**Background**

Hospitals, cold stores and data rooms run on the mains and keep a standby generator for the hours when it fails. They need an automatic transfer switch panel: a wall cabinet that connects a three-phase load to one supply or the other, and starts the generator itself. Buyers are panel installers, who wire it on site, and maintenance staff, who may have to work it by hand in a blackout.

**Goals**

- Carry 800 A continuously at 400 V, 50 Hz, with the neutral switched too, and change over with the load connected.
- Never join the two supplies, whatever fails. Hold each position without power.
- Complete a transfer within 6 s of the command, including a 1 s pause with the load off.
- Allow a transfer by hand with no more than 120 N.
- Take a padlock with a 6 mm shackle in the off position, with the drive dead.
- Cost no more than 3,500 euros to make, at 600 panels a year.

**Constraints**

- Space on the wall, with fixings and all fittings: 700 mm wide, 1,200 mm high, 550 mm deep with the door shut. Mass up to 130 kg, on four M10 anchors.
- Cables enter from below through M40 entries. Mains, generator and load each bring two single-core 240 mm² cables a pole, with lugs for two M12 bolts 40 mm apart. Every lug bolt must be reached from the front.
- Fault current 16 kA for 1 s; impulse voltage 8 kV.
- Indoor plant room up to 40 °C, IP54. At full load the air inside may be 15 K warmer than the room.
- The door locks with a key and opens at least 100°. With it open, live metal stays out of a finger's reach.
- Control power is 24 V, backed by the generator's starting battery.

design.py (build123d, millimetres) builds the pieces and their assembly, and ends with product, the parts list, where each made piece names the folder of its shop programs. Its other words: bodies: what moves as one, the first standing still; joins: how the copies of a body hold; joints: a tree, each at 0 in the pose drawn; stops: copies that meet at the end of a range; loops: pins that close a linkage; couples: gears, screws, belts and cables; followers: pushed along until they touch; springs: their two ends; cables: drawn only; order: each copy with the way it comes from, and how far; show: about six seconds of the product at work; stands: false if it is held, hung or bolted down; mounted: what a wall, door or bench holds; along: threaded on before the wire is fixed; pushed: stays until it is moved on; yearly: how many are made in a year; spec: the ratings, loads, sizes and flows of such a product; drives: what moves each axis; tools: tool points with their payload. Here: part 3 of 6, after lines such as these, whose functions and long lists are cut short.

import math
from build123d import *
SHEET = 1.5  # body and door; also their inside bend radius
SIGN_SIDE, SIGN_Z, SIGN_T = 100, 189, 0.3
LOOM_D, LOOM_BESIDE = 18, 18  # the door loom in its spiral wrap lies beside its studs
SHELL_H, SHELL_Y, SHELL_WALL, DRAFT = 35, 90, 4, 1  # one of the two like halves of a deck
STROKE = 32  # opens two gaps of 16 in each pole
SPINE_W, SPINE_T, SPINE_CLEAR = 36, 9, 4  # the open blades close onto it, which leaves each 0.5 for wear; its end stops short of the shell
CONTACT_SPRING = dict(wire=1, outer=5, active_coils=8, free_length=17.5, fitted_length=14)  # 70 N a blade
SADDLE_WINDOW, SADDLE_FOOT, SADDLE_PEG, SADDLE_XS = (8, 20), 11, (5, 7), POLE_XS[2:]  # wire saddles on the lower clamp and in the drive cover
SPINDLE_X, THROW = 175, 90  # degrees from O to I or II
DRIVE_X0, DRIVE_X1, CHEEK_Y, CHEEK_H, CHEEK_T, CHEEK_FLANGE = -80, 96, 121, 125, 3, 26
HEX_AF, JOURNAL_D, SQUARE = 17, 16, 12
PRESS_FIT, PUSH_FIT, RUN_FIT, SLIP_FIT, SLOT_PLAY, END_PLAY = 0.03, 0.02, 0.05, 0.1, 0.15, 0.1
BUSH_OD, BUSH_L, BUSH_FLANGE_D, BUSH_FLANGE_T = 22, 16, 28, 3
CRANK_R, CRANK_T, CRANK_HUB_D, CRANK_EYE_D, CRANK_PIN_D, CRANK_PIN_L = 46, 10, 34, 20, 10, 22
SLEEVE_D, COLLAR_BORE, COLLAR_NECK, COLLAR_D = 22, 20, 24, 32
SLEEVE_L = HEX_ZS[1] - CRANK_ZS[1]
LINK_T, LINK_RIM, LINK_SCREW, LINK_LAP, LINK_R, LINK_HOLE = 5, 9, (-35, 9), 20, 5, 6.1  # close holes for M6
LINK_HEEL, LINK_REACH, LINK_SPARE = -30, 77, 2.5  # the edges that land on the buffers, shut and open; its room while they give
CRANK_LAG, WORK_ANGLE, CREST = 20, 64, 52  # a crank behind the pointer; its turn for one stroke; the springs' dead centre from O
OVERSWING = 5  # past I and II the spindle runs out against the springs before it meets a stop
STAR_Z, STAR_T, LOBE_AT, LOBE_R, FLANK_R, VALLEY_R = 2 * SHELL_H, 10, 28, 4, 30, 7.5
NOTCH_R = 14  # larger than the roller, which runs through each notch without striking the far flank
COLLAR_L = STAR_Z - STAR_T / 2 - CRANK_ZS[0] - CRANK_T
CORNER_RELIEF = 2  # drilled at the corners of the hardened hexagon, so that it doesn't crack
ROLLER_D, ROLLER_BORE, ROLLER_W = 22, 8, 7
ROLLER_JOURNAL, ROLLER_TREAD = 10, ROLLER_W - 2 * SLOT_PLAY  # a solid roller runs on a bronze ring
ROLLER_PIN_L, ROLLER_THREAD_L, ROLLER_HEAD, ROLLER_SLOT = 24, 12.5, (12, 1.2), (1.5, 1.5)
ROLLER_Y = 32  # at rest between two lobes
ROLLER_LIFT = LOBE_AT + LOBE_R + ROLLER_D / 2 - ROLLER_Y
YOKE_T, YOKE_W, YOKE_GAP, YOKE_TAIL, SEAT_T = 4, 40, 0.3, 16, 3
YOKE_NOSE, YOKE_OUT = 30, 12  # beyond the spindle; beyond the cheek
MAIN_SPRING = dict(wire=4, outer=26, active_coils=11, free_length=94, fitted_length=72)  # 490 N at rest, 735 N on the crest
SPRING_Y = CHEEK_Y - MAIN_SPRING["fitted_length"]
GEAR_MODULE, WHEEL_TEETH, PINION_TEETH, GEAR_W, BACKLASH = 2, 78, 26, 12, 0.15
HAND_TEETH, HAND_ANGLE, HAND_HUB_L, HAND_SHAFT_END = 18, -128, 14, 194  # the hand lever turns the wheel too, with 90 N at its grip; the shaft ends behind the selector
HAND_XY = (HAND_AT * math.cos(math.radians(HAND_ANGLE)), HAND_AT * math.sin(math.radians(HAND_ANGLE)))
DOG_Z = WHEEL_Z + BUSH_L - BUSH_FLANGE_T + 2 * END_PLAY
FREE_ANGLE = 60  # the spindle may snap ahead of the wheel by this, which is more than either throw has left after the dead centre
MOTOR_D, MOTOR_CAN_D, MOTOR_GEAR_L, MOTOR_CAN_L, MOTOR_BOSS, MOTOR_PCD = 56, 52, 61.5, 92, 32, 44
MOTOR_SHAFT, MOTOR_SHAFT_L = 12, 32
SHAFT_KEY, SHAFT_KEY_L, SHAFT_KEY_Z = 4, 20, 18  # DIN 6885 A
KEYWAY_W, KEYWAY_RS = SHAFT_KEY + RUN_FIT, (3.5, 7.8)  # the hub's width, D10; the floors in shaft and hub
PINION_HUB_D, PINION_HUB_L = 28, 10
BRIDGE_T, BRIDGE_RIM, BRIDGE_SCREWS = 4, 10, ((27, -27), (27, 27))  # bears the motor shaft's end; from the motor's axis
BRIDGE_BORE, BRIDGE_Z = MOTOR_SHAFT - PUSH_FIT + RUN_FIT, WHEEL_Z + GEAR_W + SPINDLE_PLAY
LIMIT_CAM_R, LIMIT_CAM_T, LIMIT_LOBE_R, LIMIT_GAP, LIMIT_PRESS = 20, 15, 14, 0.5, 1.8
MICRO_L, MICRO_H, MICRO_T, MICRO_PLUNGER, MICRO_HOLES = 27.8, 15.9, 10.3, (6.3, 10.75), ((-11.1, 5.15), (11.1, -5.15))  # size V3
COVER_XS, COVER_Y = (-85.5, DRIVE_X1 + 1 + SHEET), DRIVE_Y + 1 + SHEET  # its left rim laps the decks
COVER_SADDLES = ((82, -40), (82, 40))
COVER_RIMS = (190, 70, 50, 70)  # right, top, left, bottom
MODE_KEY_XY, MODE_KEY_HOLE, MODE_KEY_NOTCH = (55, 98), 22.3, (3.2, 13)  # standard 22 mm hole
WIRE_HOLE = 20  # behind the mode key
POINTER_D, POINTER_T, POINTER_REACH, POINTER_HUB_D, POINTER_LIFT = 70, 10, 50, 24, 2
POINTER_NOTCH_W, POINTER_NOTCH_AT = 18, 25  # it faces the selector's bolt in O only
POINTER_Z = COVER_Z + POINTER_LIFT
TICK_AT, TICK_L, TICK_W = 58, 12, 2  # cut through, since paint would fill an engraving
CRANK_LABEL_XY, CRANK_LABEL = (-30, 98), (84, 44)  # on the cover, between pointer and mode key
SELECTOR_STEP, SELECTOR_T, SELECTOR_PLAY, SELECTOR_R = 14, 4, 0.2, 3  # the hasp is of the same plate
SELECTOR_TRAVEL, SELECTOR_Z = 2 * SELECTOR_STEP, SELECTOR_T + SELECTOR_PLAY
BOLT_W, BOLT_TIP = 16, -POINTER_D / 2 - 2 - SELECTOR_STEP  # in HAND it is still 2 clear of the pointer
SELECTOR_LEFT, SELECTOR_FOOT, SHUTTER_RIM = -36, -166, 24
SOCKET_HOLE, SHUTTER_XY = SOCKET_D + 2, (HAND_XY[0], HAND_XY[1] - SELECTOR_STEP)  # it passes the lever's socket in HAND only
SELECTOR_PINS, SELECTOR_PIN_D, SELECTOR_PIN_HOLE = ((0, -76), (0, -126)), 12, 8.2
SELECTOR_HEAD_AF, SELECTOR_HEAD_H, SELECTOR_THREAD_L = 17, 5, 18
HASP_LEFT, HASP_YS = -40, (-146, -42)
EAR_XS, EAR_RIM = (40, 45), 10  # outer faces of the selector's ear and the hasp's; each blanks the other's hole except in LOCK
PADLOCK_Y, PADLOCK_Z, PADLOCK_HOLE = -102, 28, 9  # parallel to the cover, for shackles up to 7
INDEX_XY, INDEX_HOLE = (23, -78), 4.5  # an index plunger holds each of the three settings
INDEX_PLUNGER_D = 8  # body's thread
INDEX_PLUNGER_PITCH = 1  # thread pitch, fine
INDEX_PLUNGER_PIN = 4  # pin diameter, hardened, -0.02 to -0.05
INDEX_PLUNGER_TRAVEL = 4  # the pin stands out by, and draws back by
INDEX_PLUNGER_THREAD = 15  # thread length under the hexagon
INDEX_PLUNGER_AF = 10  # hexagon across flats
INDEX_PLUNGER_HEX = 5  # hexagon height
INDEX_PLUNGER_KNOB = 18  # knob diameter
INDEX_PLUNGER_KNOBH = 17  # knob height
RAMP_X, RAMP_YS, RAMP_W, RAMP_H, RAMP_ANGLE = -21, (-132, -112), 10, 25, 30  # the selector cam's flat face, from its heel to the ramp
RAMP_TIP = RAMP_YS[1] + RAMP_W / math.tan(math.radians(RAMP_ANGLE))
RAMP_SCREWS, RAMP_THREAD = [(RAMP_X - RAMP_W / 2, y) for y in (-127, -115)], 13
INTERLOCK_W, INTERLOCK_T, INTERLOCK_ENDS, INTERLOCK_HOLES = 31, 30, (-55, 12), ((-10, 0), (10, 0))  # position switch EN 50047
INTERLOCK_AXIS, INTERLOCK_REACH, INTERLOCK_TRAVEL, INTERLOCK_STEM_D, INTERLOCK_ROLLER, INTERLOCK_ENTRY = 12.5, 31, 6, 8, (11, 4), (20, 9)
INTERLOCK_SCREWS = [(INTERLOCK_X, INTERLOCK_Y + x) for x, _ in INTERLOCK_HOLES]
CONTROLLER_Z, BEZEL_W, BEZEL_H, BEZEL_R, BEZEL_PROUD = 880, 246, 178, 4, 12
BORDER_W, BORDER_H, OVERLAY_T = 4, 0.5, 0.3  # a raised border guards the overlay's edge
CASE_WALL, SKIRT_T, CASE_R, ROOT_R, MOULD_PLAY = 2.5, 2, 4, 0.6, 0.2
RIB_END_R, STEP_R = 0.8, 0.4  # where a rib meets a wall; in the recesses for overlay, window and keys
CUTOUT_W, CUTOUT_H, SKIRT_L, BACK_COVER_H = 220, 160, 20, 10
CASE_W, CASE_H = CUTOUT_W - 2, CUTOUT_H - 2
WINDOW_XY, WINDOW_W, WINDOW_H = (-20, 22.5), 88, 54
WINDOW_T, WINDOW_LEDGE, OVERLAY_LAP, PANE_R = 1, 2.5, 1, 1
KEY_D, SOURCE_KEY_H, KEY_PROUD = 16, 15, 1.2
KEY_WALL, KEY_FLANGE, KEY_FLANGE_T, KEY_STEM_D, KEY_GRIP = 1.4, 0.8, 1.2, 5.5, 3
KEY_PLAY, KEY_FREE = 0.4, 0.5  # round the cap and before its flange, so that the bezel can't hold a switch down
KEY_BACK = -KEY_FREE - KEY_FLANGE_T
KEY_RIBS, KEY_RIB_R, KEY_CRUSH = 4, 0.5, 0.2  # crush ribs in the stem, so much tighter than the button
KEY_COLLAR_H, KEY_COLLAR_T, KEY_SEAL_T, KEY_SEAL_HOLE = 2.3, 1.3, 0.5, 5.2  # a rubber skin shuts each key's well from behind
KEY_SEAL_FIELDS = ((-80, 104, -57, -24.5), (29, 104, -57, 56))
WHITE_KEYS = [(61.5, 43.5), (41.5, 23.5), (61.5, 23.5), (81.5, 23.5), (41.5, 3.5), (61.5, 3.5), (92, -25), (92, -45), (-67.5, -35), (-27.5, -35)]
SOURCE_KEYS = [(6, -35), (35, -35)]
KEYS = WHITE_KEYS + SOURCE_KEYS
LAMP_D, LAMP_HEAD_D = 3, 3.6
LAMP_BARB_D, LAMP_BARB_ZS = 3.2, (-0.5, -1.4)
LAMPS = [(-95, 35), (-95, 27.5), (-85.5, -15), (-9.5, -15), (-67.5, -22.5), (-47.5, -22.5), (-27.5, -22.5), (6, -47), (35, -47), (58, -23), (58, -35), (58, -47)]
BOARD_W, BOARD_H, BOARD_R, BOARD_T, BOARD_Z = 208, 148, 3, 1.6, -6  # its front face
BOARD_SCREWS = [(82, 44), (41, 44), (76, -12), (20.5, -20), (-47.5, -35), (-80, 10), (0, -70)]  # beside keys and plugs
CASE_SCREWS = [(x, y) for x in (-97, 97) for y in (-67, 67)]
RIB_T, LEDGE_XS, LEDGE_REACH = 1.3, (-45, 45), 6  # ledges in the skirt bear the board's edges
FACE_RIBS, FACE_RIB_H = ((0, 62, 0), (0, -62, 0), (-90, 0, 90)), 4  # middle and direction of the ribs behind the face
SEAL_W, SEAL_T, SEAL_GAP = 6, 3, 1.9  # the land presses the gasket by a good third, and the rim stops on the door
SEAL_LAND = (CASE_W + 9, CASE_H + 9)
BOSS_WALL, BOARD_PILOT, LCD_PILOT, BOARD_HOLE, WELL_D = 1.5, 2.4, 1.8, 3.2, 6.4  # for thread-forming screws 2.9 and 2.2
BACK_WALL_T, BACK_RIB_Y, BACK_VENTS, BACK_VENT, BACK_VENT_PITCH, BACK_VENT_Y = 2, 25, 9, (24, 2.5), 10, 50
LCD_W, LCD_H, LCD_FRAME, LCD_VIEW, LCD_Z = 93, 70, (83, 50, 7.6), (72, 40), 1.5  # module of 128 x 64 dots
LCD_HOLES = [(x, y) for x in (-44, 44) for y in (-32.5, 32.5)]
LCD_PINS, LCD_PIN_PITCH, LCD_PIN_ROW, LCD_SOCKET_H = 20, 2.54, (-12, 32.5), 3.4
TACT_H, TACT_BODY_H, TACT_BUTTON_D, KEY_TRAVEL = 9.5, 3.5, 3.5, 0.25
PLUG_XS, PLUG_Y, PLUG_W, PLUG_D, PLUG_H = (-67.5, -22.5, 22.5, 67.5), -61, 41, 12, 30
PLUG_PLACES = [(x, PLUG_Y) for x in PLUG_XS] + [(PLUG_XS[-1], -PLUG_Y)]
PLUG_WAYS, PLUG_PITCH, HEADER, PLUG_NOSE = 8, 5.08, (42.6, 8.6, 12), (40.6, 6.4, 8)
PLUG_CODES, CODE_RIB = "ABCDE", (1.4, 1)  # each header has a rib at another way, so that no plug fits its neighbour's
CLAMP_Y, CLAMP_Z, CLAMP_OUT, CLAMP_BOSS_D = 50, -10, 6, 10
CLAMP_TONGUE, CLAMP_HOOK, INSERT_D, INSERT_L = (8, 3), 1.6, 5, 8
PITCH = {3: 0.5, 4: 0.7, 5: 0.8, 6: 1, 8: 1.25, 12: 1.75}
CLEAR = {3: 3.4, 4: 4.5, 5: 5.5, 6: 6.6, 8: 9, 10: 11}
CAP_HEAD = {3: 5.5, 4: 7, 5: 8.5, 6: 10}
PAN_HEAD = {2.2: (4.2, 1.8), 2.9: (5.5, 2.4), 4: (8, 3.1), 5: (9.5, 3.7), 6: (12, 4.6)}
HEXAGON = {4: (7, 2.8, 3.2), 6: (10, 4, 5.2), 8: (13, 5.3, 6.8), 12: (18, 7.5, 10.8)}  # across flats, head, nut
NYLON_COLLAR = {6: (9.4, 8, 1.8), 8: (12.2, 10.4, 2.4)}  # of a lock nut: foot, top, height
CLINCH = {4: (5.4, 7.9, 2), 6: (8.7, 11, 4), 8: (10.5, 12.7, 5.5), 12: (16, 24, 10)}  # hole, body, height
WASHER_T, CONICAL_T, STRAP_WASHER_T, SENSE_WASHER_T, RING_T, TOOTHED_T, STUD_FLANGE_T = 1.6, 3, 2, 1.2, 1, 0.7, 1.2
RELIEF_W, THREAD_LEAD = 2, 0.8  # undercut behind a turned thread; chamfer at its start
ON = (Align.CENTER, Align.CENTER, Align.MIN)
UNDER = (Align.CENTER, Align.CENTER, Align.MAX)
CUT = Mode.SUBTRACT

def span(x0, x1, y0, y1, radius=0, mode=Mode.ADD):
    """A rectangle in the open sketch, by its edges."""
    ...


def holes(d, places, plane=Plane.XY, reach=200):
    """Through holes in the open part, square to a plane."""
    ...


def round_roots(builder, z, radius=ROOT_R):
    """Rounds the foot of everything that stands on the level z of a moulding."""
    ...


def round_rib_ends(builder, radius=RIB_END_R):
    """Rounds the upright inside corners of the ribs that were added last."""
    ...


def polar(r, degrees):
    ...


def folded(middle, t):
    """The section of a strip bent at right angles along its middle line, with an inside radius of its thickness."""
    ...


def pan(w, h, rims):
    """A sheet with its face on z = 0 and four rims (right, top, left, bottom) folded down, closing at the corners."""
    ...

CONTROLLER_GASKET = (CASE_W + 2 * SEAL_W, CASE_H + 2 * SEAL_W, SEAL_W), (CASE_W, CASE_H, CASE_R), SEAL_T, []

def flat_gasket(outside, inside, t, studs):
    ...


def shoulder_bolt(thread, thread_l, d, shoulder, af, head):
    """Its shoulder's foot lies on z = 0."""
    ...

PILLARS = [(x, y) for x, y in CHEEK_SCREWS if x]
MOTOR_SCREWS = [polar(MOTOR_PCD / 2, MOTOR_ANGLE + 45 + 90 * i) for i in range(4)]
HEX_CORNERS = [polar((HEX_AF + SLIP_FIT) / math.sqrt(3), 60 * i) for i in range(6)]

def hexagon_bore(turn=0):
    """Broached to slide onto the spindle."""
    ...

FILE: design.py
def make_slotted_link():
    """Couples a crank to its spine; the origin is the spindle with the contacts open. The pin pushes on one flank of the window
    and pulls on the other, at an even rate and late in its throw, so that the springs make and break.
    In the arc it locks this deck open while the other closes. The window's ends bulge, so that the buffers take the blow and not the pin."""
    r, edge = CRANK_PIN_D / 2 + SLOT_PLAY, CRANK_R + CRANK_PIN_D / 2 + LINK_RIM
    idle, past, spare = THROW - WORK_ANGLE, THROW + 2 * OVERSWING, LINK_SPARE / STROKE

    def pin(turn, closed=0):
        return Vector(polar(CRANK_R, turn - CRANK_LAG)) + Vector(STROKE * closed, 0)

    with BuildSketch() as window:
        with BuildLine():
            for start in (0, idle):
                flank = [pin(start + WORK_ANGLE * i / 8, i / 8) for i in range(9)]
                arc = ThreePointArc(*flank[:3])
                for point in flank[3:]:
                    arc = TangentArc(arc @ 1, point, tangent=arc % 1)
            ThreePointArc(pin(idle), pin(0, -spare), pin(-idle))
            ThreePointArc(pin(-idle), pin(-idle / 2), pin(0))
            ThreePointArc(pin(WORK_ANGLE, 1), pin(THROW, 1 + spare), pin(past, 1))
            ThreePointArc(pin(past, 1), pin(THROW + OVERSWING, 1), pin(THROW, 1))
        make_face()
        offset(amount=r)
    with BuildPart() as link:
        with BuildSketch() as outline:
            span(LINK_HEEL, LINK_REACH, -edge, edge)
            span(LINK_SCREW[0] - LINK_LAP / 2, 0, -SPINE_W / 2, SPINE_W / 2)
            fillet(outline.vertices(), LINK_R)
            add(window.sketch, mode=CUT)
            SlotArc(Edge.make_three_point_arc(pin(-THROW - OVERSWING - 0.5), pin(-idle), pin(-idle / 2)), 2 * r, mode=CUT)
            with Locations((STROKE / 2, 0)):
                SlotCenterToCenter(STROKE + 2 * LINK_SPARE, SLEEVE_D + 2 * SLOT_PLAY, mode=CUT)
            fillet(outline.vertices().sort_by_distance((STROKE + SLEEVE_D / 2, 0, 0))[:2], 0.6)  # the tips where slot and window meet
            fillet([outline.vertices().sort_by_distance(knee)[0] for knee in (pin(-idle), pin(0), pin(THROW, 1))], 1.5)
        extrude(amount=LINK_T)
        holes(LINK_HOLE, [(LINK_SCREW[0], s * LINK_SCREW[1]) for s in (-1, 1)])
    return link.part


def make_star_cam():
    """Each lobe charges the main springs, which throw the spindle on into the next notch and hold it there.
    The lobes are pointed, so the springs push hardest where the blades meet and leave the knives."""
    tip, near, far = Vector(polar(LOBE_AT, THROW - CREST)), FLANK_R - LOBE_R, FLANK_R + NOTCH_R
    notch_at = ROLLER_Y - ROLLER_D / 2 + NOTCH_R

    def flank_centre(notch, side):
        """Of the arc that touches the tip and the notch."""
        way = Vector(notch) - tip
        angle = math.degrees(math.acos((near**2 + way.length**2 - far**2) / (2 * near * way.length)))
        return tip + way.normalized().rotate(Axis.Z, side * angle) * near

    with BuildPart() as cam:
        with BuildSketch() as outline:
            span(0, 2 * LOBE_AT, 0, 2 * LOBE_AT)
            for notch, side in (((notch_at, 0), -1), ((0, notch_at), 1)):
                with Locations(flank_centre(notch, side)):
                    Circle(FLANK_R, mode=Mode.INTERSECT)
            fillet(outline.vertices().sort_by_distance(tip * 2)[0], LOBE_R)
            mirror(about=Plane.XZ)
            mirror(about=Plane.YZ)
            fillet([v for v in outline.vertices() if abs(v.X * v.Y) < 0.01], NOTCH_R)
            hexagon_bore()
        extrude(amount=STAR_T / 2, both=True)
        holes(CORNER_RELIEF, HEX_CORNERS)
    return cam.part


def make_spring_yoke():
    """Slides on the spindle's collar and in the cheek, and carries a roller."""
    with BuildPart() as yoke:
        with BuildSketch():
            span(-YOKE_W / 2, YOKE_W / 2, -YOKE_NOSE, SPRING_Y - SEAT_T, 5)
            span(-YOKE_TAIL / 2, YOKE_TAIL / 2, 0, CHEEK_Y + YOKE_OUT, 3)
            with Locations((0, -ROLLER_LIFT / 2)):
                SlotCenterToCenter(ROLLER_LIFT + 1, COLLAR_NECK + 2 * SLOT_PLAY, rotation=90, mode=CUT)
        extrude(amount=YOKE_T)
        holes(ROLLER_BORE, [(0, ROLLER_Y)])  # reamed H7
    return yoke.part


def make_roller_pin():
    """A fitted bolt M8; a screwdriver in its slot holds it while the nut is tightened."""
    with BuildPart() as pin:
        Cylinder((ROLLER_BORE - PUSH_FIT) / 2, ROLLER_PIN_L, align=ON)
        chamfer(pin.edges().sort_by(Axis.Z)[-1], THREAD_LEAD)
        Cylinder(ROLLER_HEAD[0] / 2, ROLLER_HEAD[1], align=UNDER)
        with Locations((0, 0, ROLLER_PIN_L)):
            Box(ROLLER_BORE, *ROLLER_SLOT, align=UNDER, mode=CUT)
    return pin.part


def make_roller_inner_ring():
    """Clamped between the pin's head and the shim."""
    return ring(ROLLER_BORE, ROLLER_JOURNAL - RUN_FIT, ROLLER_W)


def make_roller_outer_ring():
    """Solid and hardened, for the blow at the end of each snap."""
    return ring(ROLLER_JOURNAL, ROLLER_D, ROLLER_TREAD)


def make_link_sleeve():
    """Guides a link."""
    with BuildPart() as sleeve:
        with BuildSketch():
            Circle(SLEEVE_D / 2)
            hexagon_bore()
        extrude(amount=SLEEVE_L)
    return sleeve.part


def make_yoke_collar():
    with BuildPart() as collar:
        Cylinder(COLLAR_NECK / 2, COLLAR_L, align=ON)
        with Locations((0, 0, COLLAR_L)):
            Cylinder(COLLAR_D / 2, COLLAR_L - YOKE_T - 2 * YOKE_GAP, align=UNDER)
        Hole(COLLAR_BORE / 2)
    return collar.part


def make_limit_cam():
    with BuildPart() as cam:
        with BuildSketch():
            Circle(LIMIT_CAM_R + VALLEY_R)
            with Locations((LIMIT_LOBE_R - LIMIT_CAM_R - LIMIT_GAP - LIMIT_PRESS, 0)):
                Circle(LIMIT_LOBE_R + VALLEY_R)
            offset(amount=-VALLEY_R)
            hexagon_bore()
        extrude(amount=LIMIT_CAM_T)
    return cam.part


def gear_outline(teeth):
    """Involute teeth of 20 degrees, one of them on +x."""
    pitch = GEAR_MODULE * teeth / 2
    base, root, tip = pitch * math.cos(math.radians(20)), pitch - 1.25 * GEAR_MODULE, pitch + GEAR_MODULE
    start = max(base, root)

    def involute(r):
        angle = math.acos(min(1, base / r))
        return math.tan(angle) - angle

    def flank(r, tooth, side):
        half = (math.pi * GEAR_MODULE / 2 - BACKLASH) / (2 * pitch) + involute(pitch) - involute(r)
        return polar(r, 360 * tooth / teeth + side * math.degrees(half))

    edges = []
    for k in range(teeth):
        for side in (-1, 1):
            edges.append(Edge.make_three_point_arc(*[flank(r, k, side) for r in (start, pitch, tip)]))
            if start > root:
                edges.append(Edge.make_line(flank(root, k, side), flank(start, k, side)))
        edges += [Edge.make_line(flank(tip, k, -1), flank(tip, k, 1)), Edge.make_line(flank(root, k, 1), flank(root, k + 1, -1))]
    return Face(Wire(edges))


def make_gear_wheel():
    """Runs free on the spindle; the ends of its slot drive the dog's pin."""
    with BuildPart() as wheel:
        extrude(gear_outline(WHEEL_TEETH), GEAR_W, dir=(0, 0, 1))
        with BuildSketch():
            SlotArc(Edge.make_three_point_arc(*[polar(CRANK_R, a) for a in (0, -FREE_ANGLE / 2, -FREE_ANGLE)]), CRANK_PIN_D + 2 * SLOT_PLAY)
            Circle(BUSH_OD / 2)  # bored H7
        extrude(amount=GEAR_W, mode=CUT)
    return wheel.part


def make_pinion():
    with BuildPart() as pinion:
        extrude(gear_outline(PINION_TEETH), GEAR_W, dir=(0, 0, 1))
        Cylinder(PINION_HUB_D / 2, PINION_HUB_L, align=UNDER)
        holes(MOTOR_SHAFT, [(0, 0)])  # reamed H7
        with Locations((KEYWAY_RS[1] / 2, 0)):
            Box(KEYWAY_RS[1], KEYWAY_W, 2 * GEAR_W, mode=CUT)
        holes(5, [(0, -PINION_HUB_L / 2)], Plane.YZ.offset(PINION_HUB_D / 2), PINION_HUB_D / 2)  # tapped M5, over the key
    return pinion.part


def make_pinion_bridge():
    """Takes the tooth force off the gearmotor's own bearings. It centres itself on the shaft before its screws are tightened."""
    with BuildPart() as bridge:
        with BuildSketch():
            Polygon((0, 0), *BRIDGE_SCREWS, align=None)
            offset(amount=BRIDGE_RIM)
        extrude(amount=BRIDGE_T)
        holes(BRIDGE_BORE, [(0, 0)])  # reamed over size
        holes(CLEAR[6], BRIDGE_SCREWS)
    return bridge.part


def make_hand_pinion():
    with BuildPart() as pinion:
        extrude(gear_outline(HAND_TEETH), GEAR_W, dir=(0, 0, 1))
        Cylinder(PINION_HUB_D / 2, GEAR_W + HAND_HUB_L, align=ON)
        Box(SQUARE, SQUARE, GEAR_W + HAND_HUB_L, align=ON, mode=CUT)
        holes(5, [(0, GEAR_W + HAND_HUB_L / 2)], Plane.YZ.offset(PINION_HUB_D / 2), PINION_HUB_D / 2)  # tapped M5
    return pinion.part


def ramp_window():
    """Through the open part, for the selector's cam over its whole travel."""
    low, high = RAMP_YS[0] - 2, RAMP_TIP + SELECTOR_TRAVEL + 2
    with BuildSketch() as window:
        span(RAMP_X - RAMP_W - 1, RAMP_X + 1, low, high, 1)
    extrude(window.sketch, SELECTOR_T, both=True, mode=CUT)


def make_drive_cover():
    with BuildPart() as cover:
        with Locations((sum(COVER_XS) / 2, 0)):
            add(pan(COVER_XS[1] - COVER_XS[0], 2 * COVER_Y, COVER_RIMS))
        holes(SOCKET_HOLE, [HAND_XY], reach=SHEET)
        holes(CLEAR[8], SELECTOR_PINS, reach=SHEET)
        holes(CLEAR[5], INTERLOCK_SCREWS, reach=SHEET)
        ramp_window()
        holes(SADDLE_PEG[0], COVER_SADDLES, reach=SHEET)
        holes(POINTER_HUB_D + 2, [(0, 0)], reach=SHEET)
        holes(CLEAR[6], PILLARS, reach=SHEET)
        holes(MODE_KEY_HOLE, [MODE_KEY_XY], reach=SHEET)
        with Locations(MODE_KEY_XY):  # notch for the key switch's lug
            Box(*MODE_KEY_NOTCH, 2 * SHEET, align=(Align.CENTER, Align.MIN, Align.CENTER), mode=CUT)
        with BuildSketch():  # the ticks of II, O and I
            with PolarLocations(TICK_AT, 3, angular_range=3 * THROW):
                SlotOverall(TICK_L, TICK_W)
        extrude(amount=-SHEET, mode=CUT)
    return cover.part


def pointer_outline():
    x, y = polar(POINTER_D / 2, math.degrees(math.acos(POINTER_D / 2 / POINTER_REACH)))
    with BuildSketch() as outline:
        Polygon((0, 0), (x, -y), (POINTER_REACH, 0), (x, y), align=None)
        fillet(outline.vertices().sort_by(Axis.X)[-1], 2)
        Circle(POINTER_D / 2)
    return outline.sketch


def make_pointer():
    """The position flag, fast on the spindle: left I, up O, right II. The notch in its back takes the selector's bolt."""
    with BuildPart() as pointer:
        extrude(pointer_outline(), POINTER_T)
        with BuildSketch():
            SlotCenterPoint((-POINTER_D / 2, 0), (-POINTER_NOTCH_AT, 0), POINTER_NOTCH_W)
        extrude(amount=POINTER_T, mode=CUT)
        Cylinder(POINTER_HUB_D / 2, POINTER_Z - DOG_Z - CRANK_T, align=UNDER)
        Box(SQUARE, SQUARE, POINTER_Z, mode=CUT)
        holes(5, [(0, POINTER_T / 2)], Plane.YZ.offset(-POINTER_NOTCH_AT), POINTER_NOTCH_AT)  # tapped M5
    return pointer.part


def padlock_ear(x, hole_y, high):
    """Bent up from the right edge of the open plate."""
    t, top = SELECTOR_T, PADLOCK_Y + EAR_RIM
    with BuildPart() as ear:
        with BuildSketch(Plane.XZ.offset(-top)):
            add(folded([(x - 3 * t, t / 2), (x - t / 2, t / 2), (x - t / 2, high + EAR_RIM)], t))
        extrude(amount=SELECTOR_TRAVEL + 2 * EAR_RIM)
        fillet(ear.edges().filter_by(Axis.X).group_by(Axis.Z)[-1], 2 * SELECTOR_R)
        holes(PADLOCK_HOLE, [(hole_y, high)], Plane.YZ)
    add(ear.part)


def make_crank_label():
    """Printed: by hand, for I or II turn the crank on to its stop; for O stop as soon as the pointer snaps there."""
    with BuildPart() as label:
        with BuildSketch():
            RectangleRounded(*CRANK_LABEL, 2)
        extrude(amount=SIGN_T)
    return label.part


def make_hasp():
    """Spot-welded to the drive cover, the spindle at its origin. It carries the selector's pins and the interlock switch."""
    with BuildPart() as hasp:
        with BuildSketch():
            span(HASP_LEFT, EAR_XS[1] - 2 * SELECTOR_T, *HASP_YS, SELECTOR_R)
        extrude(amount=SELECTOR_T)
        padlock_ear(EAR_XS[1], PADLOCK_Y, PADLOCK_Z)
        ramp_window()
        holes(SELECTOR_PIN_HOLE, SELECTOR_PINS)
        holes(INDEX_HOLE, [(INDEX_XY[0], INDEX_XY[1] + i * SELECTOR_STEP) for i in range(3)])
        holes(4, INTERLOCK_SCREWS)  # tapped M4
    return hasp.part


def make_selector():
    """Pushed up one step, it cuts off the motor and then uncovers the hand shaft; the lever's socket keeps it there.
    The second step, free in O only, bolts the pointer, covers the shaft again and lines its ear up with the hasp's for a padlock."""
    right, top, (x, y) = EAR_XS[0] - 2 * SELECTOR_T, BOLT_TIP - SELECTOR_STEP, SHUTTER_XY
    high, low = SELECTOR_PINS[0][1] - SLOT_PLAY, SELECTOR_PINS[1][1] - SELECTOR_TRAVEL + SLOT_PLAY
    with BuildPart() as selector:
        with BuildSketch() as outline:
            span(SELECTOR_LEFT, right, SELECTOR_FOOT, top)
            span(x - SHUTTER_RIM, 0, y - SHUTTER_RIM, top)
            span(-BOLT_W / 2, BOLT_W / 2, SELECTOR_FOOT, BOLT_TIP)
            fillet(outline.vertices(), SELECTOR_R)
            SlotCenterPoint((0, (high + low) / 2), (0, high), SELECTOR_PIN_D + 2 * SLOT_PLAY, mode=CUT)
        extrude(amount=SELECTOR_T)
        padlock_ear(EAR_XS[0], PADLOCK_Y - SELECTOR_TRAVEL, PADLOCK_Z - SELECTOR_Z)
        holes(SOCKET_HOLE, [SHUTTER_XY])
        holes(CLEAR[4], RAMP_SCREWS)
        holes(INDEX_PLUNGER_D, [INDEX_XY])  # tapped M8 x 1
    return selector.part


def make_selector_pin():
    return shoulder_bolt(8, SELECTOR_THREAD_L, SELECTOR_PIN_D, SELECTOR_T + 2 * SELECTOR_PLAY, SELECTOR_HEAD_AF, SELECTOR_HEAD_H)


def make_selector_cam():
    """Behind the selector; it reaches through hasp and cover to the interlock switch's roller."""
    with BuildPart() as cam:
        with BuildSketch():
            Polygon((RAMP_X - RAMP_W, RAMP_YS[0]), *[(RAMP_X, y) for y in RAMP_YS], (RAMP_X - RAMP_W, RAMP_TIP), align=None)
        extrude(amount=-RAMP_H)
        holes(4, RAMP_SCREWS, reach=RAMP_THREAD)  # tapped M4
        holes(4 - PITCH[4], RAMP_SCREWS)
    return cam.part


def make_index_plunger_body():
    with BuildPart() as body:
        Cylinder(INDEX_PLUNGER_D / 2, INDEX_PLUNGER_THREAD, align=(Align.CENTER, Align.CENTER, Align.MAX))
        chamfer(body.edges().group_by(Axis.Z)[0], 0.6 * INDEX_PLUNGER_PITCH)
        with BuildSketch():
            RegularPolygon(INDEX_PLUNGER_AF / 2, 6, major_radius=False)
        extrude(amount=INDEX_PLUNGER_HEX)
        Cylinder(INDEX_PLUNGER_PIN / 2 + 0.03, 4 * INDEX_PLUNGER_THREAD, mode=Mode.SUBTRACT)
    return body.part


def make_index_plunger_plunger():
    low, r = INDEX_PLUNGER_HEX + 0.3, INDEX_PLUNGER_KNOB / 2  # the knob's underside
    with BuildPart() as plunger:
        with Locations((0, 0, -INDEX_PLUNGER_THREAD - INDEX_PLUNGER_TRAVEL)):
            Cylinder(INDEX_PLUNGER_PIN / 2, INDEX_PLUNGER_THREAD + INDEX_PLUNGER_TRAVEL + low + 1, align=(Align.CENTER, Align.CENTER, Align.MIN))
        chamfer(plunger.edges().group_by(Axis.Z)[0], 0.08 * INDEX_PLUNGER_PIN)
        with BuildSketch(Plane.XZ):
            with BuildLine():
                neck = Spline((0.62 * r, low), (0.94 * r, low + 0.55 * INDEX_PLUNGER_KNOBH), tangents=((-0.1, 1), (1, 0.9)))
                rim = ThreePointArc(neck @ 1, (r, low + 0.65 * INDEX_PLUNGER_KNOBH), (0.93 * r, low + 0.76 * INDEX_PLUNGER_KNOBH))
                crown = Spline(rim @ 1, (0, low + INDEX_PLUNGER_KNOBH), tangents=((-0.6, 0.5), (-1, 0)))
                Polyline(crown @ 1, (0, low), neck @ 0)
            make_face()
        revolve(axis=Axis.Z)
    return plunger.part

def make_interlock_switch():
    with BuildPart() as body:
        with BuildSketch():
            span(-INTERLOCK_W / 2, INTERLOCK_W / 2, *INTERLOCK_ENDS, 2)
        extrude(amount=INTERLOCK_T)
        holes(4.3, INTERLOCK_HOLES)
        holes(INTERLOCK_ENTRY[0], [(0, INTERLOCK_T / 2)], Plane.XZ.offset(-INTERLOCK_ENDS[0]), INTERLOCK_ENTRY[1])
        holes(INTERLOCK_STEM_D + MOULD_PLAY, [(0, INTERLOCK_AXIS)], Plane.XZ.offset(-INTERLOCK_ENDS[1]), INTERLOCK_STEM_D + INTERLOCK_TRAVEL)
    return body.part


def make_interlock_plunger():
    d, width = INTERLOCK_ROLLER
    with BuildPart() as plunger:
        with Locations((0, INTERLOCK_REACH - d / 2, INTERLOCK_AXIS)):
            Cylinder(d / 2, width)
            Cylinder(INTERLOCK_STEM_D / 2, INTERLOCK_REACH - d / 2 - INTERLOCK_ENDS[1] + INTERLOCK_STEM_D, rotation=(90, 0, 0), align=ON)
    return plunger.part


def make_gear_motor():
    with BuildPart() as motor:
        Cylinder(MOTOR_D / 2, MOTOR_GEAR_L, align=UNDER)
        Cylinder(MOTOR_CAN_D / 2, MOTOR_GEAR_L + MOTOR_CAN_L, align=UNDER)
        fillet(motor.edges().group_by(Axis.Z)[0], 1.5)
        Cylinder((MOTOR_BOSS - RUN_FIT) / 2, 4, align=ON)
        with Locations(*[(0, s * 17, -MOTOR_GEAR_L - MOTOR_CAN_L) for s in (-1, 1)]):
            Box(4.8, 0.5, 6, align=UNDER)  # terminals
        holes(5, MOTOR_SCREWS, reach=10)
        holes(MOTOR_SHAFT + 0.2, [(0, 0)], reach=10)
    return motor.part


KEY_SEAT = Plane((KEYWAY_RS[0], 0, SHAFT_KEY_Z), (0, 0, 1), (1, 0, 0))


def make_motor_shaft():
    with BuildPart() as shaft:
        with Locations((0, 0, MOTOR_SHAFT_L)):
            Cylinder((MOTOR_SHAFT - PUSH_FIT) / 2, MOTOR_SHAFT_L + 10, align=UNDER)
        chamfer(shaft.edges().sort_by(Axis.Z)[-1], 0.5)
        with BuildSketch(KEY_SEAT):
            SlotOverall(SHAFT_KEY_L, SHAFT_KEY)
        extrude(amount=SHAFT_KEY, mode=CUT)
    return shaft.part


def make_parallel_key():
    with BuildPart() as key:
        with BuildSketch():
            SlotOverall(SHAFT_KEY_L, SHAFT_KEY)
        extrude(amount=SHAFT_KEY)
        chamfer(key.edges().filter_by(Plane.XY), 0.2)
    return key.part


def make_bush():
    with BuildPart() as bush:
        Cylinder(BUSH_FLANGE_D / 2, BUSH_FLANGE_T, align=ON)
        Cylinder((BUSH_OD + PRESS_FIT) / 2, BUSH_L - BUSH_FLANGE_T, align=UNDER)  # r7
        chamfer(bush.edges().sort_by(Axis.Z)[0], 0.5)
        Hole(JOURNAL_D / 2)
    return bush.part


def wire_bush(panel):
    with BuildPart() as bush:
        Cylinder(WIRE_HOLE / 2 + 1.5, 1.5, align=ON)
        Cylinder(WIRE_HOLE / 2 - SLIP_FIT, panel + 4, align=UNDER)
        with Locations((0, 0, -panel)):  # the barb
            Cone(WIRE_HOLE / 2 - SLIP_FIT, WIRE_HOLE / 2 + 0.5, 4, align=UNDER)
        Hole(WIRE_HOLE / 2 - 1.5)
    return bush.part


def make_limit_switch():
    with BuildPart() as body:
        with BuildSketch():
            RectangleRounded(MICRO_L, MICRO_H, 1)
        extrude(amount=MICRO_T)
        with BuildSketch(Plane.XY.offset(MICRO_T / 2)):  # push-on tabs
            span(-9.25, -8.75, -MICRO_H / 2 - 8, 0)
            for y in (4.5, -1.5):
                span(0, MICRO_L / 2 + 8, y - 0.25, y + 0.25)
        extrude(amount=2.4, both=True)
        holes(3.1, MICRO_HOLES)
        holes(3.4, [(MICRO_PLUNGER[0], MICRO_T / 2)], Plane.XZ.offset(-MICRO_H / 2), 6)
    return body.part


def make_limit_plunger():
    with BuildPart() as plunger:
        with Locations(Location((*MICRO_PLUNGER, MICRO_T / 2), (90, 0, 0))):
            Cylinder(1.6, 6, align=ON)
        fillet(plunger.edges().group_by(Axis.Y)[-1], 1)
    return plunger.part


def make_mode_switch_head():
    with BuildPart() as head:
        Cylinder(15, 9, align=ON)
        chamfer(head.edges().group_by(Axis.Z)[-1], 1.5)
        Cylinder(11, 16, align=UNDER)
        with Locations((0, 11.5, 0)):
            Box(3, 2.4, 1.2, align=UNDER)
        with Locations((0, 0, 2)):
            Cylinder(9.65, 7, align=ON, mode=CUT)
        with Locations((-11, 0, -13), (11, 0, -13)):  # notches for the contact carrier
            Box(2, 8, 2, mode=CUT)
    return head.part


def make_mode_switch_key():
    with BuildPart() as key:
        with Locations((0, 0, 2)):
            Cylinder(9.5, 8.5, align=ON)
        with BuildSketch(Plane.YZ):
            span(-4, 4, 9, 30)
            span(-12, 12, 22, 42, 7)
            with Locations((0, 37)):
                Circle(2.5, mode=CUT)
        extrude(amount=1, both=True)
    return key.part


def make_mode_switch_contacts():
    with BuildPart() as block:
        with Locations((0, 0, -12)):
            Box(30, 34, 8, align=UNDER)
            Cylinder(11.05, 4, align=UNDER, mode=CUT)
        with Locations((-11, 0, -13), (11, 0, -13)):  # its catches
            Box(1.2, 5, 2)
        with Locations((-10, 0, -20), (10, 0, -20)):
            Box(9.8, 40, 25, align=UNDER)
    return block.part


# ---- Controller

FACE_BACK = BEZEL_PROUD - CASE_WALL
LCD_SCREWS = [(WINDOW_XY[0] + x, WINDOW_XY[1] + y) for x, y in LCD_HOLES]
LCD_SOCKET_XY = (WINDOW_XY[0] + LCD_PIN_ROW[0], WINDOW_XY[1] + LCD_PIN_ROW[1])
BEZEL_BOSSES = ((BOARD_SCREWS + CASE_SCREWS, BOARD_PILOT, BOARD_Z), (LCD_SCREWS, LCD_PILOT, LCD_Z))
CLAMP_WINDOW = (CLAMP_TONGUE[0] + 0.4, CLAMP_TONGUE[1] + CLAMP_HOOK + 0.4)
CLAMP_REACH = SKIRT_T + CLAMP_HOOK
WELL_H = BACK_COVER_H + SKIRT_L + BOARD_Z - BOARD_T


def key_outline(square, grow=0):
    if square:
        RectangleRounded(KEY_D + 2 * grow, SOURCE_KEY_H + 2 * grow, 3 + grow)
    else:
        Circle(KEY_D / 2 + grow)


def all_keys(grow):
    """The outlines of the twelve keys in the open sketch."""
    for places in (WHITE_KEYS, SOURCE_KEYS):
        with Locations(*places):
            key_outline(places is SOURCE_KEYS, grow)


def window_outline(grow):
    with Locations(WINDOW_XY):
        RectangleRounded(WINDOW_W + 2 * grow, WINDOW_H + 2 * grow, PANE_R)


def make_bezel():
    """Face, rim and the skirt that passes through the door, with ribs, key wells, and bosses for display and board."""
    face, behind = Plane.XY.offset(BEZEL_PROUD), Plane.XY.offset(FACE_BACK)
    inside_x, inside_y, well = (CASE_W - SKIRT_T) / 2, (CASE_H - SKIRT_T) / 2, KEY_FLANGE + STEP_R
    with BuildPart() as bezel:
        with BuildSketch():
            RectangleRounded(BEZEL_W, BEZEL_H, BEZEL_R)
        extrude(amount=BEZEL_PROUD + BORDER_H, taper=2 * DRAFT)
        fillet(bezel.edges().group_by(Axis.Z)[-1], CASE_WALL + BORDER_H)
        with BuildSketch():
            RectangleRounded(BEZEL_W - 2 * CASE_WALL, BEZEL_H - 2 * CASE_WALL, BEZEL_R - CASE_WALL)
        extrude(amount=FACE_BACK, taper=2 * DRAFT, mode=CUT)
        for (w, h), end in ((SEAL_LAND, SEAL_GAP), ((CASE_W, CASE_H), -SKIRT_L)):  # the gasket's land, the skirt
            with BuildSketch(behind):
                RectangleRounded(w, h, CASE_R)
            extrude(amount=end - FACE_BACK, taper=DRAFT / 2)
            with BuildSketch(behind):
                RectangleRounded(w - 2 * SKIRT_T, h - 2 * SKIRT_T, CASE_R - SKIRT_T)
            extrude(amount=end - FACE_BACK, taper=-DRAFT / 2, mode=CUT)
        for x, y, turn in FACE_RIBS:
            with BuildSketch(behind):
                with Locations((x, y)):
                    Rectangle(2 * (inside_y if turn else inside_x), RIB_T, rotation=turn)
            extrude(amount=-FACE_RIB_H, taper=DRAFT)
            round_rib_ends(bezel)
        for places, pilot, end in BEZEL_BOSSES:
            with Locations(*[(x, y, end) for x, y in places]):
                Cone(pilot / 2 + BOSS_WALL, pilot / 2 + BOSS_WALL + 0.2, FACE_BACK - end, align=ON)
        with BuildSketch(behind):  # ledges, and ribs that tie the outer bosses to the skirt
            for x, y in [*[(x, s * (inside_y - LEDGE_REACH)) for x in LEDGE_XS for s in (-1, 1)], *CASE_SCREWS, BOARD_SCREWS[-1]]:
                span(x - RIB_T / 2, x + RIB_T / 2, y, math.copysign(inside_y, y))
        extrude(amount=BOARD_Z - FACE_BACK, taper=DRAFT / 2)
        round_rib_ends(bezel)
        with BuildSketch(behind):  # neighbouring collars blend into each other
            all_keys(well + KEY_COLLAR_T + RIB_END_R)
            offset(amount=-RIB_END_R)
        extrude(amount=-KEY_COLLAR_H)
        round_roots(bezel, FACE_BACK)
        for places, pilot, end in BEZEL_BOSSES:
            with Locations(*[(x, y, end) for x, y in places]):
                Cone(pilot / 2, pilot / 2 - 0.15, FACE_BACK - end, align=ON, mode=CUT)
        with BuildSketch(behind):
            all_keys(well)
        extrude(amount=-KEY_COLLAR_H, mode=CUT)
        fillet(bezel.edges(Select.LAST).group_by(Axis.Z)[-1], STEP_R)
        with BuildSketch(face):
            RectangleRounded(BEZEL_W - 2 * BORDER_W, BEZEL_H - 2 * BORDER_W, PANE_R + STEP_R)
        extrude(amount=BORDER_H, mode=CUT)
        round_roots(bezel, BEZEL_PROUD, STEP_R)
        with BuildSketch(face):
            window_outline(STEP_R)
        extrude(amount=-WINDOW_T, mode=CUT)
        round_roots(bezel, BEZEL_PROUD - WINDOW_T, STEP_R)
        with BuildSketch(behind):
            all_keys(KEY_PLAY)
            window_outline(-WINDOW_LEDGE)
        extrude(amount=CASE_WALL, mode=CUT)
        holes(LAMP_D, LAMPS)
        with Locations((0, 0, CLAMP_Z - CLAMP_TONGUE[1])):  # windows for the clamps' hooks
            with GridLocations(CASE_W - SKIRT_T, 2 * CLAMP_Y, 2, 2):
                Box(2 * SKIRT_T, *CLAMP_WINDOW, align=ON, mode=CUT)
    return bezel.part


def make_overlay():
    """Self-adhesive polyester; it laps the window's joint and seals it."""
    edge = BORDER_W + STEP_R
    with BuildPart() as overlay:
        with BuildSketch():
            RectangleRounded(BEZEL_W - 2 * edge, BEZEL_H - 2 * edge, PANE_R)
        extrude(amount=OVERLAY_T)
        with BuildSketch():
            all_keys(KEY_PLAY + MOULD_PLAY)
            window_outline(-OVERLAY_LAP)
        extrude(amount=OVERLAY_T, mode=CUT)
        holes(LAMP_HEAD_D + 2 * MOULD_PLAY, LAMPS)
    return overlay.part


def make_back_cover():
    """Its rim lies on z = 0; four wells reach forward to the board and take the screws."""
    w, h, t = CASE_W - 0.5, CASE_H - 0.5, BACK_WALL_T
    floor, tip, mouth = t - BACK_COVER_H, WELL_D / 2, WELL_D / 2 + 0.4
    with BuildPart() as cover:
        with BuildSketch():
            RectangleRounded(w, h, CASE_R)
        extrude(amount=-BACK_COVER_H, taper=DRAFT)
        fillet(cover.edges().group_by(Axis.Z)[0], 1.5 * t)
        with BuildSketch():
            RectangleRounded(w - 2 * t, h - 2 * t, CASE_R - t)
        extrude(amount=floor, taper=DRAFT, mode=CUT)
        with BuildSketch(Plane.XY.offset(floor)):
            with GridLocations(1, 2 * BACK_RIB_Y, 1, 2):
                Rectangle(w - t, 0.6 * t)
        extrude(amount=FACE_RIB_H, taper=DRAFT)
        round_rib_ends(cover, 0.6 * t)
        with Locations(*[(x, y, -BACK_COVER_H) for x, y in CASE_SCREWS]):
            Cone(mouth + 0.9 * t, tip + 0.9 * t, WELL_H, align=ON)
        round_roots(cover, floor, t / 2)
        with Locations(*[(x, y, -BACK_COVER_H) for x, y in CASE_SCREWS]):
            Cone(mouth, tip, WELL_H - t, align=ON, mode=CUT)
        round_roots(cover, WELL_H - t - BACK_COVER_H, t / 4)
        holes(BOARD_HOLE, CASE_SCREWS)
        with BuildSketch(Plane.XY.offset(-BACK_COVER_H)):
            with Locations(*PLUG_PLACES):
                RectangleRounded(PLUG_W + 1, PLUG_D + 1, 1)
            with Locations((0, BACK_VENT_Y)):
                with GridLocations(BACK_VENT_PITCH, 1, BACK_VENTS, 1):
                    SlotOverall(*BACK_VENT, rotation=90)
        extrude(amount=t, mode=CUT)
    return cover.part


def make_window():
    with BuildPart() as window:
        with BuildSketch():
            RectangleRounded(WINDOW_W, WINDOW_H, PANE_R)
        extrude(amount=WINDOW_T)
    return window.part


def key_cap(square):
    """A hollow cap, its flange behind the face and its stem pressed onto the switch; z = 0 is the back of the face."""
    crown, button = CASE_WALL + KEY_PROUD - KEY_WALL, BOARD_Z + TACT_H - FACE_BACK
    with BuildPart() as key:
        with BuildSketch(Plane.XY.offset(-KEY_FREE)):
            key_outline(square)
        extrude(amount=KEY_FREE + crown + KEY_WALL, taper=DRAFT)
        fillet(key.edges().group_by(Axis.Z)[-1], 1)
        with BuildSketch(Plane.XY.offset(KEY_BACK)):
            key_outline(square, KEY_FLANGE)
        extrude(amount=KEY_FLANGE_T)
        fillet(key.faces().filter_by(Plane.XY).sort_by(Axis.Z)[1].inner_wires()[0].edges(), STEP_R)
        with BuildSketch(Plane.XY.offset(KEY_BACK)):
            key_outline(square, -KEY_WALL)
        extrude(amount=crown - KEY_BACK, taper=DRAFT, mode=CUT)
        with Locations((0, 0, crown)):
            Cone(KEY_STEM_D / 2 - 0.05, KEY_STEM_D / 2 + 0.1, crown + KEY_GRIP - button, align=UNDER)
        fillet(key.faces().filter_by(Plane.XY).sort_by(Axis.Z)[-2].edges(), 0.4)
        with BuildSketch(Plane.XY.offset(button)):
            Circle((TACT_BUTTON_D + SLIP_FIT) / 2)
            with PolarLocations((TACT_BUTTON_D - KEY_CRUSH) / 2 + KEY_RIB_R, KEY_RIBS):
                Circle(KEY_RIB_R, mode=CUT)
        extrude(amount=-KEY_GRIP, mode=CUT)
        with Locations((0, 0, button - KEY_GRIP)):  # lead-in
            Cone(TACT_BUTTON_D / 2 + MOULD_PLAY, TACT_BUTTON_D / 2 - MOULD_PLAY, 0.7, align=ON, mode=CUT)
        with Locations((0, 0, button)):
            Cone(1.4, 1.3, crown - button, align=ON, mode=CUT)
    return key.part


def make_key():
    return key_cap(square=False)


def make_source_key():
    return key_cap(square=True)


def make_key_seal():
    """Self-adhesive rubber on the rims of the key wells; each key's stem stretches its hole."""
    passing = [(d, (x, y)) for d, places in ((KEY_SEAL_HOLE, KEYS), (LAMP_D + 1, LAMPS), (8, BOARD_SCREWS)) for x, y in places
               if any(x0 < x < x1 and y0 < y < y1 for x0, x1, y0, y1 in KEY_SEAL_FIELDS)]
    with BuildPart() as seal:
        with BuildSketch() as outline:
            for field in KEY_SEAL_FIELDS:
                span(*field)
            fillet(outline.vertices(), 3)
            for d, place in passing:
                with Locations(place):
                    Circle(d / 2, mode=CUT)
        extrude(amount=KEY_SEAL_T)
    return seal.part


def make_controller_gasket():
    return flat_gasket(*CONTROLLER_GASKET)


def make_controller_clamp():
    """Its tongue hooks behind the skirt, its heel leans on it, and its screw bears on the back of the door."""
    (width, tongue), length = CLAMP_TONGUE, SKIRT_L + CLAMP_Z
    slope = math.tan(math.radians(DRAFT))
    with BuildPart() as clamp:
        with BuildSketch():
            span(-CLAMP_REACH, CLAMP_OUT, -width / 2, width / 2, 1)
        extrude(amount=-length, taper=DRAFT)
        with BuildSketch(Plane.XZ) as throat:
            Polygon((0, -tongue), (-SKIRT_T, -tongue), (-SKIRT_T - slope * CLAMP_HOOK, -tongue - CLAMP_HOOK),
                    (-2 * CLAMP_REACH, -tongue - CLAMP_HOOK), (-2 * CLAMP_REACH, -length), (slope * (length - tongue), -length), align=None)
            fillet(throat.vertices().group_by(Axis.Y)[-1], ROOT_R / 2)
        extrude(amount=width, both=True, mode=CUT)
        with Locations((CLAMP_OUT, 0, 0)):
            Cone(CLAMP_BOSS_D / 2 - 0.2, CLAMP_BOSS_D / 2, length, align=UNDER)
        fillet([e for e in clamp.edges() if e.bounding_box().size.Z > length - 1 and e.center().X < CLAMP_OUT], 2)
        with Locations((CLAMP_OUT, 0, 0)):
            Cylinder(INSERT_D / 2, INSERT_L, align=UNDER, mode=CUT)
            Hole(2.1)
    return clamp.part


def make_controller_board():
    with BuildPart() as board:
        with BuildSketch():
            RectangleRounded(BOARD_W, BOARD_H, BOARD_R)
        extrude(amount=BOARD_T)
        holes(BOARD_HOLE, BOARD_SCREWS + CASE_SCREWS)
    return board.part


def make_display_module():
    w, h, t = LCD_FRAME
    with BuildPart() as module:
        Box(LCD_W, LCD_H, BOARD_T, align=UNDER)
        Box(w, h, t, align=ON)
        with Locations((0, 0, t)):
            Box(*LCD_VIEW, 3, align=UNDER, mode=CUT)
        with Locations((0, 0, t - 0.5)):
            Box(w - 2, h - 2, 3.3, align=UNDER, mode=CUT)
        with Locations((*LCD_PIN_ROW, -BOARD_T)):  # the pin header
            Box(LCD_PINS * LCD_PIN_PITCH, 2.5, LCD_Z - BOARD_T - BOARD_Z - LCD_SOCKET_H, align=UNDER)
            with GridLocations(LCD_PIN_PITCH, 1, LCD_PINS, 1):
                Box(0.6, 0.6, 5.3, align=UNDER)
        holes(2.5, LCD_HOLES)
    return module.part


def make_display_glass():
    with BuildPart() as glass:
        with Locations((0, 0, -0.5)):
            Box(LCD_FRAME[0] - 2, LCD_FRAME[1] - 2, 3, align=UNDER)
    return glass.part


def make_display_socket():
    with BuildPart() as socket:
        Box(LCD_PINS * LCD_PIN_PITCH, 2.5, LCD_SOCKET_H, align=ON)
        with Locations((0, 0, LCD_SOCKET_H)):
            with GridLocations(LCD_PIN_PITCH, 1, LCD_PINS, 1):
                Box(1, 1, 3, align=UNDER, mode=CUT)
    return socket.part


def make_tact_switch():
    with BuildPart() as body:
        Box(6, 6, TACT_BODY_H, align=ON)
        with GridLocations(1, 4.5, 1, 2):
            Box(9, 0.7, 0.3, align=ON)
        with Locations((0, 0, TACT_BODY_H)):
            Cylinder(TACT_BUTTON_D / 2 + 0.1, 1 + KEY_TRAVEL, align=UNDER, mode=CUT)
    return body.part


def make_tact_button():
    with BuildPart() as button:
        with Locations((0, 0, TACT_H)):
            Cylinder(TACT_BUTTON_D / 2, TACT_H - TACT_BODY_H + 1, align=UNDER)
    return button.part


def make_light_pipe():
    with BuildPart() as pipe:
        Cylinder(LAMP_HEAD_D / 2, 0.5, align=ON)
        Cylinder(LAMP_D / 2, BEZEL_PROUD - BOARD_Z - 2, align=UNDER)
        with Locations(*[(0, 0, z) for z in LAMP_BARB_ZS]):
            Cone(LAMP_D / 2, LAMP_BARB_D / 2, 0.7, align=UNDER)
    return pipe.part


def code_rib(code, mode):
    """A header's coding rib, or its groove in the plug, in the open part."""
    with Locations((PLUG_PITCH * (PLUG_CODES.index(code) - (PLUG_WAYS - 1) / 2), (PLUG_NOSE[1] - CODE_RIB[1]) / 2, HEADER[2])):
        Box(*CODE_RIB, PLUG_NOSE[2], align=UNDER, mode=mode)


def terminal_header(code):
    with BuildPart() as header:
        Box(*HEADER, align=ON)
        with Locations((0, 0, HEADER[2])):
            Box(*PLUG_NOSE, align=UNDER, mode=CUT)
        code_rib(code, Mode.ADD)
    return header.part


def terminal_plug(code):
    """z = 0 is the foot of its header."""
    with BuildPart() as plug:
        with Locations((0, 0, HEADER[2])):
            Box(*PLUG_NOSE, align=UNDER)
            Box(PLUG_W, PLUG_D, PLUG_H - HEADER[2], align=ON)
        code_rib(code, CUT)
        with GridLocations(PLUG_PITCH, 1, PLUG_WAYS, 1):
            with Locations((0, 0, PLUG_H)):  # wire mouths
                Box(3, 3, 8, align=UNDER, mode=CUT)
            with Locations((0, -PLUG_D / 2, PLUG_H - 4)):  # wells of the clamp screws
                Cylinder(1.9, 4, rotation=(90, 0, 0), mode=CUT)
    return plug.part


# ---- Standard parts


def ring(bore, outside, length):
    with BuildPart() as part:
        Cylinder(outside / 2, length, align=ON)
        Hole(bore / 2)
    return part.part


def coil_spring(wire, outer, fitted_length, **_):
    return ring(outer - 2 * wire, outer, fitted_length)


def make_contact_spring():
    return coil_spring(**CONTACT_SPRING)


def make_main_spring():
    return coil_spring(**MAIN_SPRING)


def cap_screw(d, length):
    with BuildPart() as screw:
        Cylinder(CAP_HEAD[d] / 2, d, align=ON)
        Cylinder(d / 2, length, align=UNDER)
        with BuildSketch(Plane.XY.offset(d)):
            RegularPolygon(0.4 * d, 6, major_radius=False)
        extrude(amount=-0.55 * d, mode=CUT)
    return screw.part


def pan_screw(d, length):
    head, high = PAN_HEAD[d]
    with BuildPart() as screw:
        Cylinder(head / 2, high, align=ON)
        fillet(screw.edges().sort_by(Axis.Z)[-1], high / 2)
        Cylinder(d / 2, length, align=UNDER)
        with Locations((0, 0, high)):
            for turn in (0, 90):
                Box(d, d / 5, high, rotation=(0, 0, turn), mode=CUT)
    return screw.part


def set_screw(d, length):
    with BuildPart() as screw:
        Cylinder(d / 2, length, align=UNDER)
        with BuildSketch():
            RegularPolygon(d / 4, 6, major_radius=False)
        extrude(amount=-d / 2, mode=CUT)
    return screw.part


def hexagon_blank(af, high):
    with BuildPart() as blank:
        Cylinder(0.58 * af, high, align=ON)
        chamfer(blank.edges().filter_by(GeomType.CIRCLE), 0.06 * af)
        with BuildSketch():
            RegularPolygon(af / 2, 6, major_radius=False)
        extrude(amount=high, mode=Mode.INTERSECT)
    return blank.part


def bolt(d, length):
    with BuildPart() as part:
        add(hexagon_blank(*HEXAGON[d][:2]))
        Cylinder(d / 2, length, align=UNDER)
    return part.part


def nut(d, high=None):
    with BuildPart() as part:
        add(hexagon_blank(HEXAGON[d][0], high or HEXAGON[d][2]))
        Hole(d / 2)
    return part.part


def lock_nut(d):
    foot, top, high = NYLON_COLLAR[d]
    with BuildPart() as part:
        add(nut(d))
        with Locations((0, 0, HEXAGON[d][2])):
            Cone(foot / 2, top / 2, high, align=ON)
        Hole(d / 2)
    return part.part


def wing_nut():
    with BuildPart() as part:
        Cone(6, 4.8, 7.8, align=ON)
        with BuildSketch(Plane.XZ):
            Polygon((4, 2), (11.5, 7.5), (15, 13.5), (10, 15.6), (4, 7.8), align=None)
            mirror(about=Plane.YZ)
        extrude(amount=1.2, both=True)
        Hole(3)
    return part.part


def clinch_nut(d, reach=0.9, knurl=0):
    shank, body, high = CLINCH[d]
    with BuildPart() as part:
        Cylinder(body / 2, high, align=ON)
        Cylinder((shank + knurl) / 2, reach, align=UNDER)
        Hole(d / 2)
    return part.part


def threaded_insert():
    with BuildPart() as part:
        Cylinder(INSERT_D / 2, INSERT_L, align=UNDER)
        Hole(2)
    return part.part


def weld_stud(d, length, flange):
    with BuildPart() as stud:
        Cylinder(d / 2, length, align=ON)
        chamfer(stud.edges().sort_by(Axis.Z)[-1], 0.6)
        Cylinder(flange / 2, STUD_FLANGE_T, align=ON)
    return stud.part


def dowel(d, length):
    with BuildPart() as pin:
        Cylinder(d / 2, length, align=ON)
        chamfer(pin.edges().filter_by(GeomType.CIRCLE), d / 10)
    return pin.part


def threaded_rod(d, length):
    with BuildPart() as rod:
        Cylinder(d / 2, length, align=UNDER)
        chamfer(rod.edges().filter_by(GeomType.CIRCLE), d / 10)
    return rod.part


def e_clip():
    with BuildPart() as clip:
        with BuildSketch():
            Circle(4.5)
            Circle(2, mode=CUT)
            span(0, 5, -1.6, 1.6, mode=CUT)
        extrude(amount=0.7)
    return clip.part


def ring_terminal(d):
    """A crimp ring for a screw of d; the wire leaves along +x, 4 d from the screw and d / 2 over the seat."""
    with BuildPart() as terminal:
        with BuildSketch():
            Circle(d)
            span(0, 2.2 * d, -d / 3, d / 3)
            Circle(d / 2 + 0.2, mode=CUT)
        extrude(amount=RING_T)
        with BuildSketch(Plane.YZ.offset(2 * d)):
            with Locations((0, d / 2 + 0.1)):
                Circle(d / 2)
        extrude(amount=2 * d)
    return terminal.part


def loom_clip():
    """A P-clip; the loom runs along y, beside the stud."""
    with BuildPart() as clip:
        with BuildSketch(Plane.XZ):
            span(-7, LOOM_BESIDE, 0, 3)
            with Locations((LOOM_BESIDE, LOOM_D / 2 + 2)):
                Circle(LOOM_D / 2 + 1.5)
                Circle(LOOM_D / 2, mode=CUT)
        extrude(amount=7, both=True)
        holes(8, [(0, 0)])
    return clip.part


# ---- Places

FLIP, FACING = Rot(180, 0, 0), Rot(90, 0, 0)  # FACING turns z toward the viewer and y up
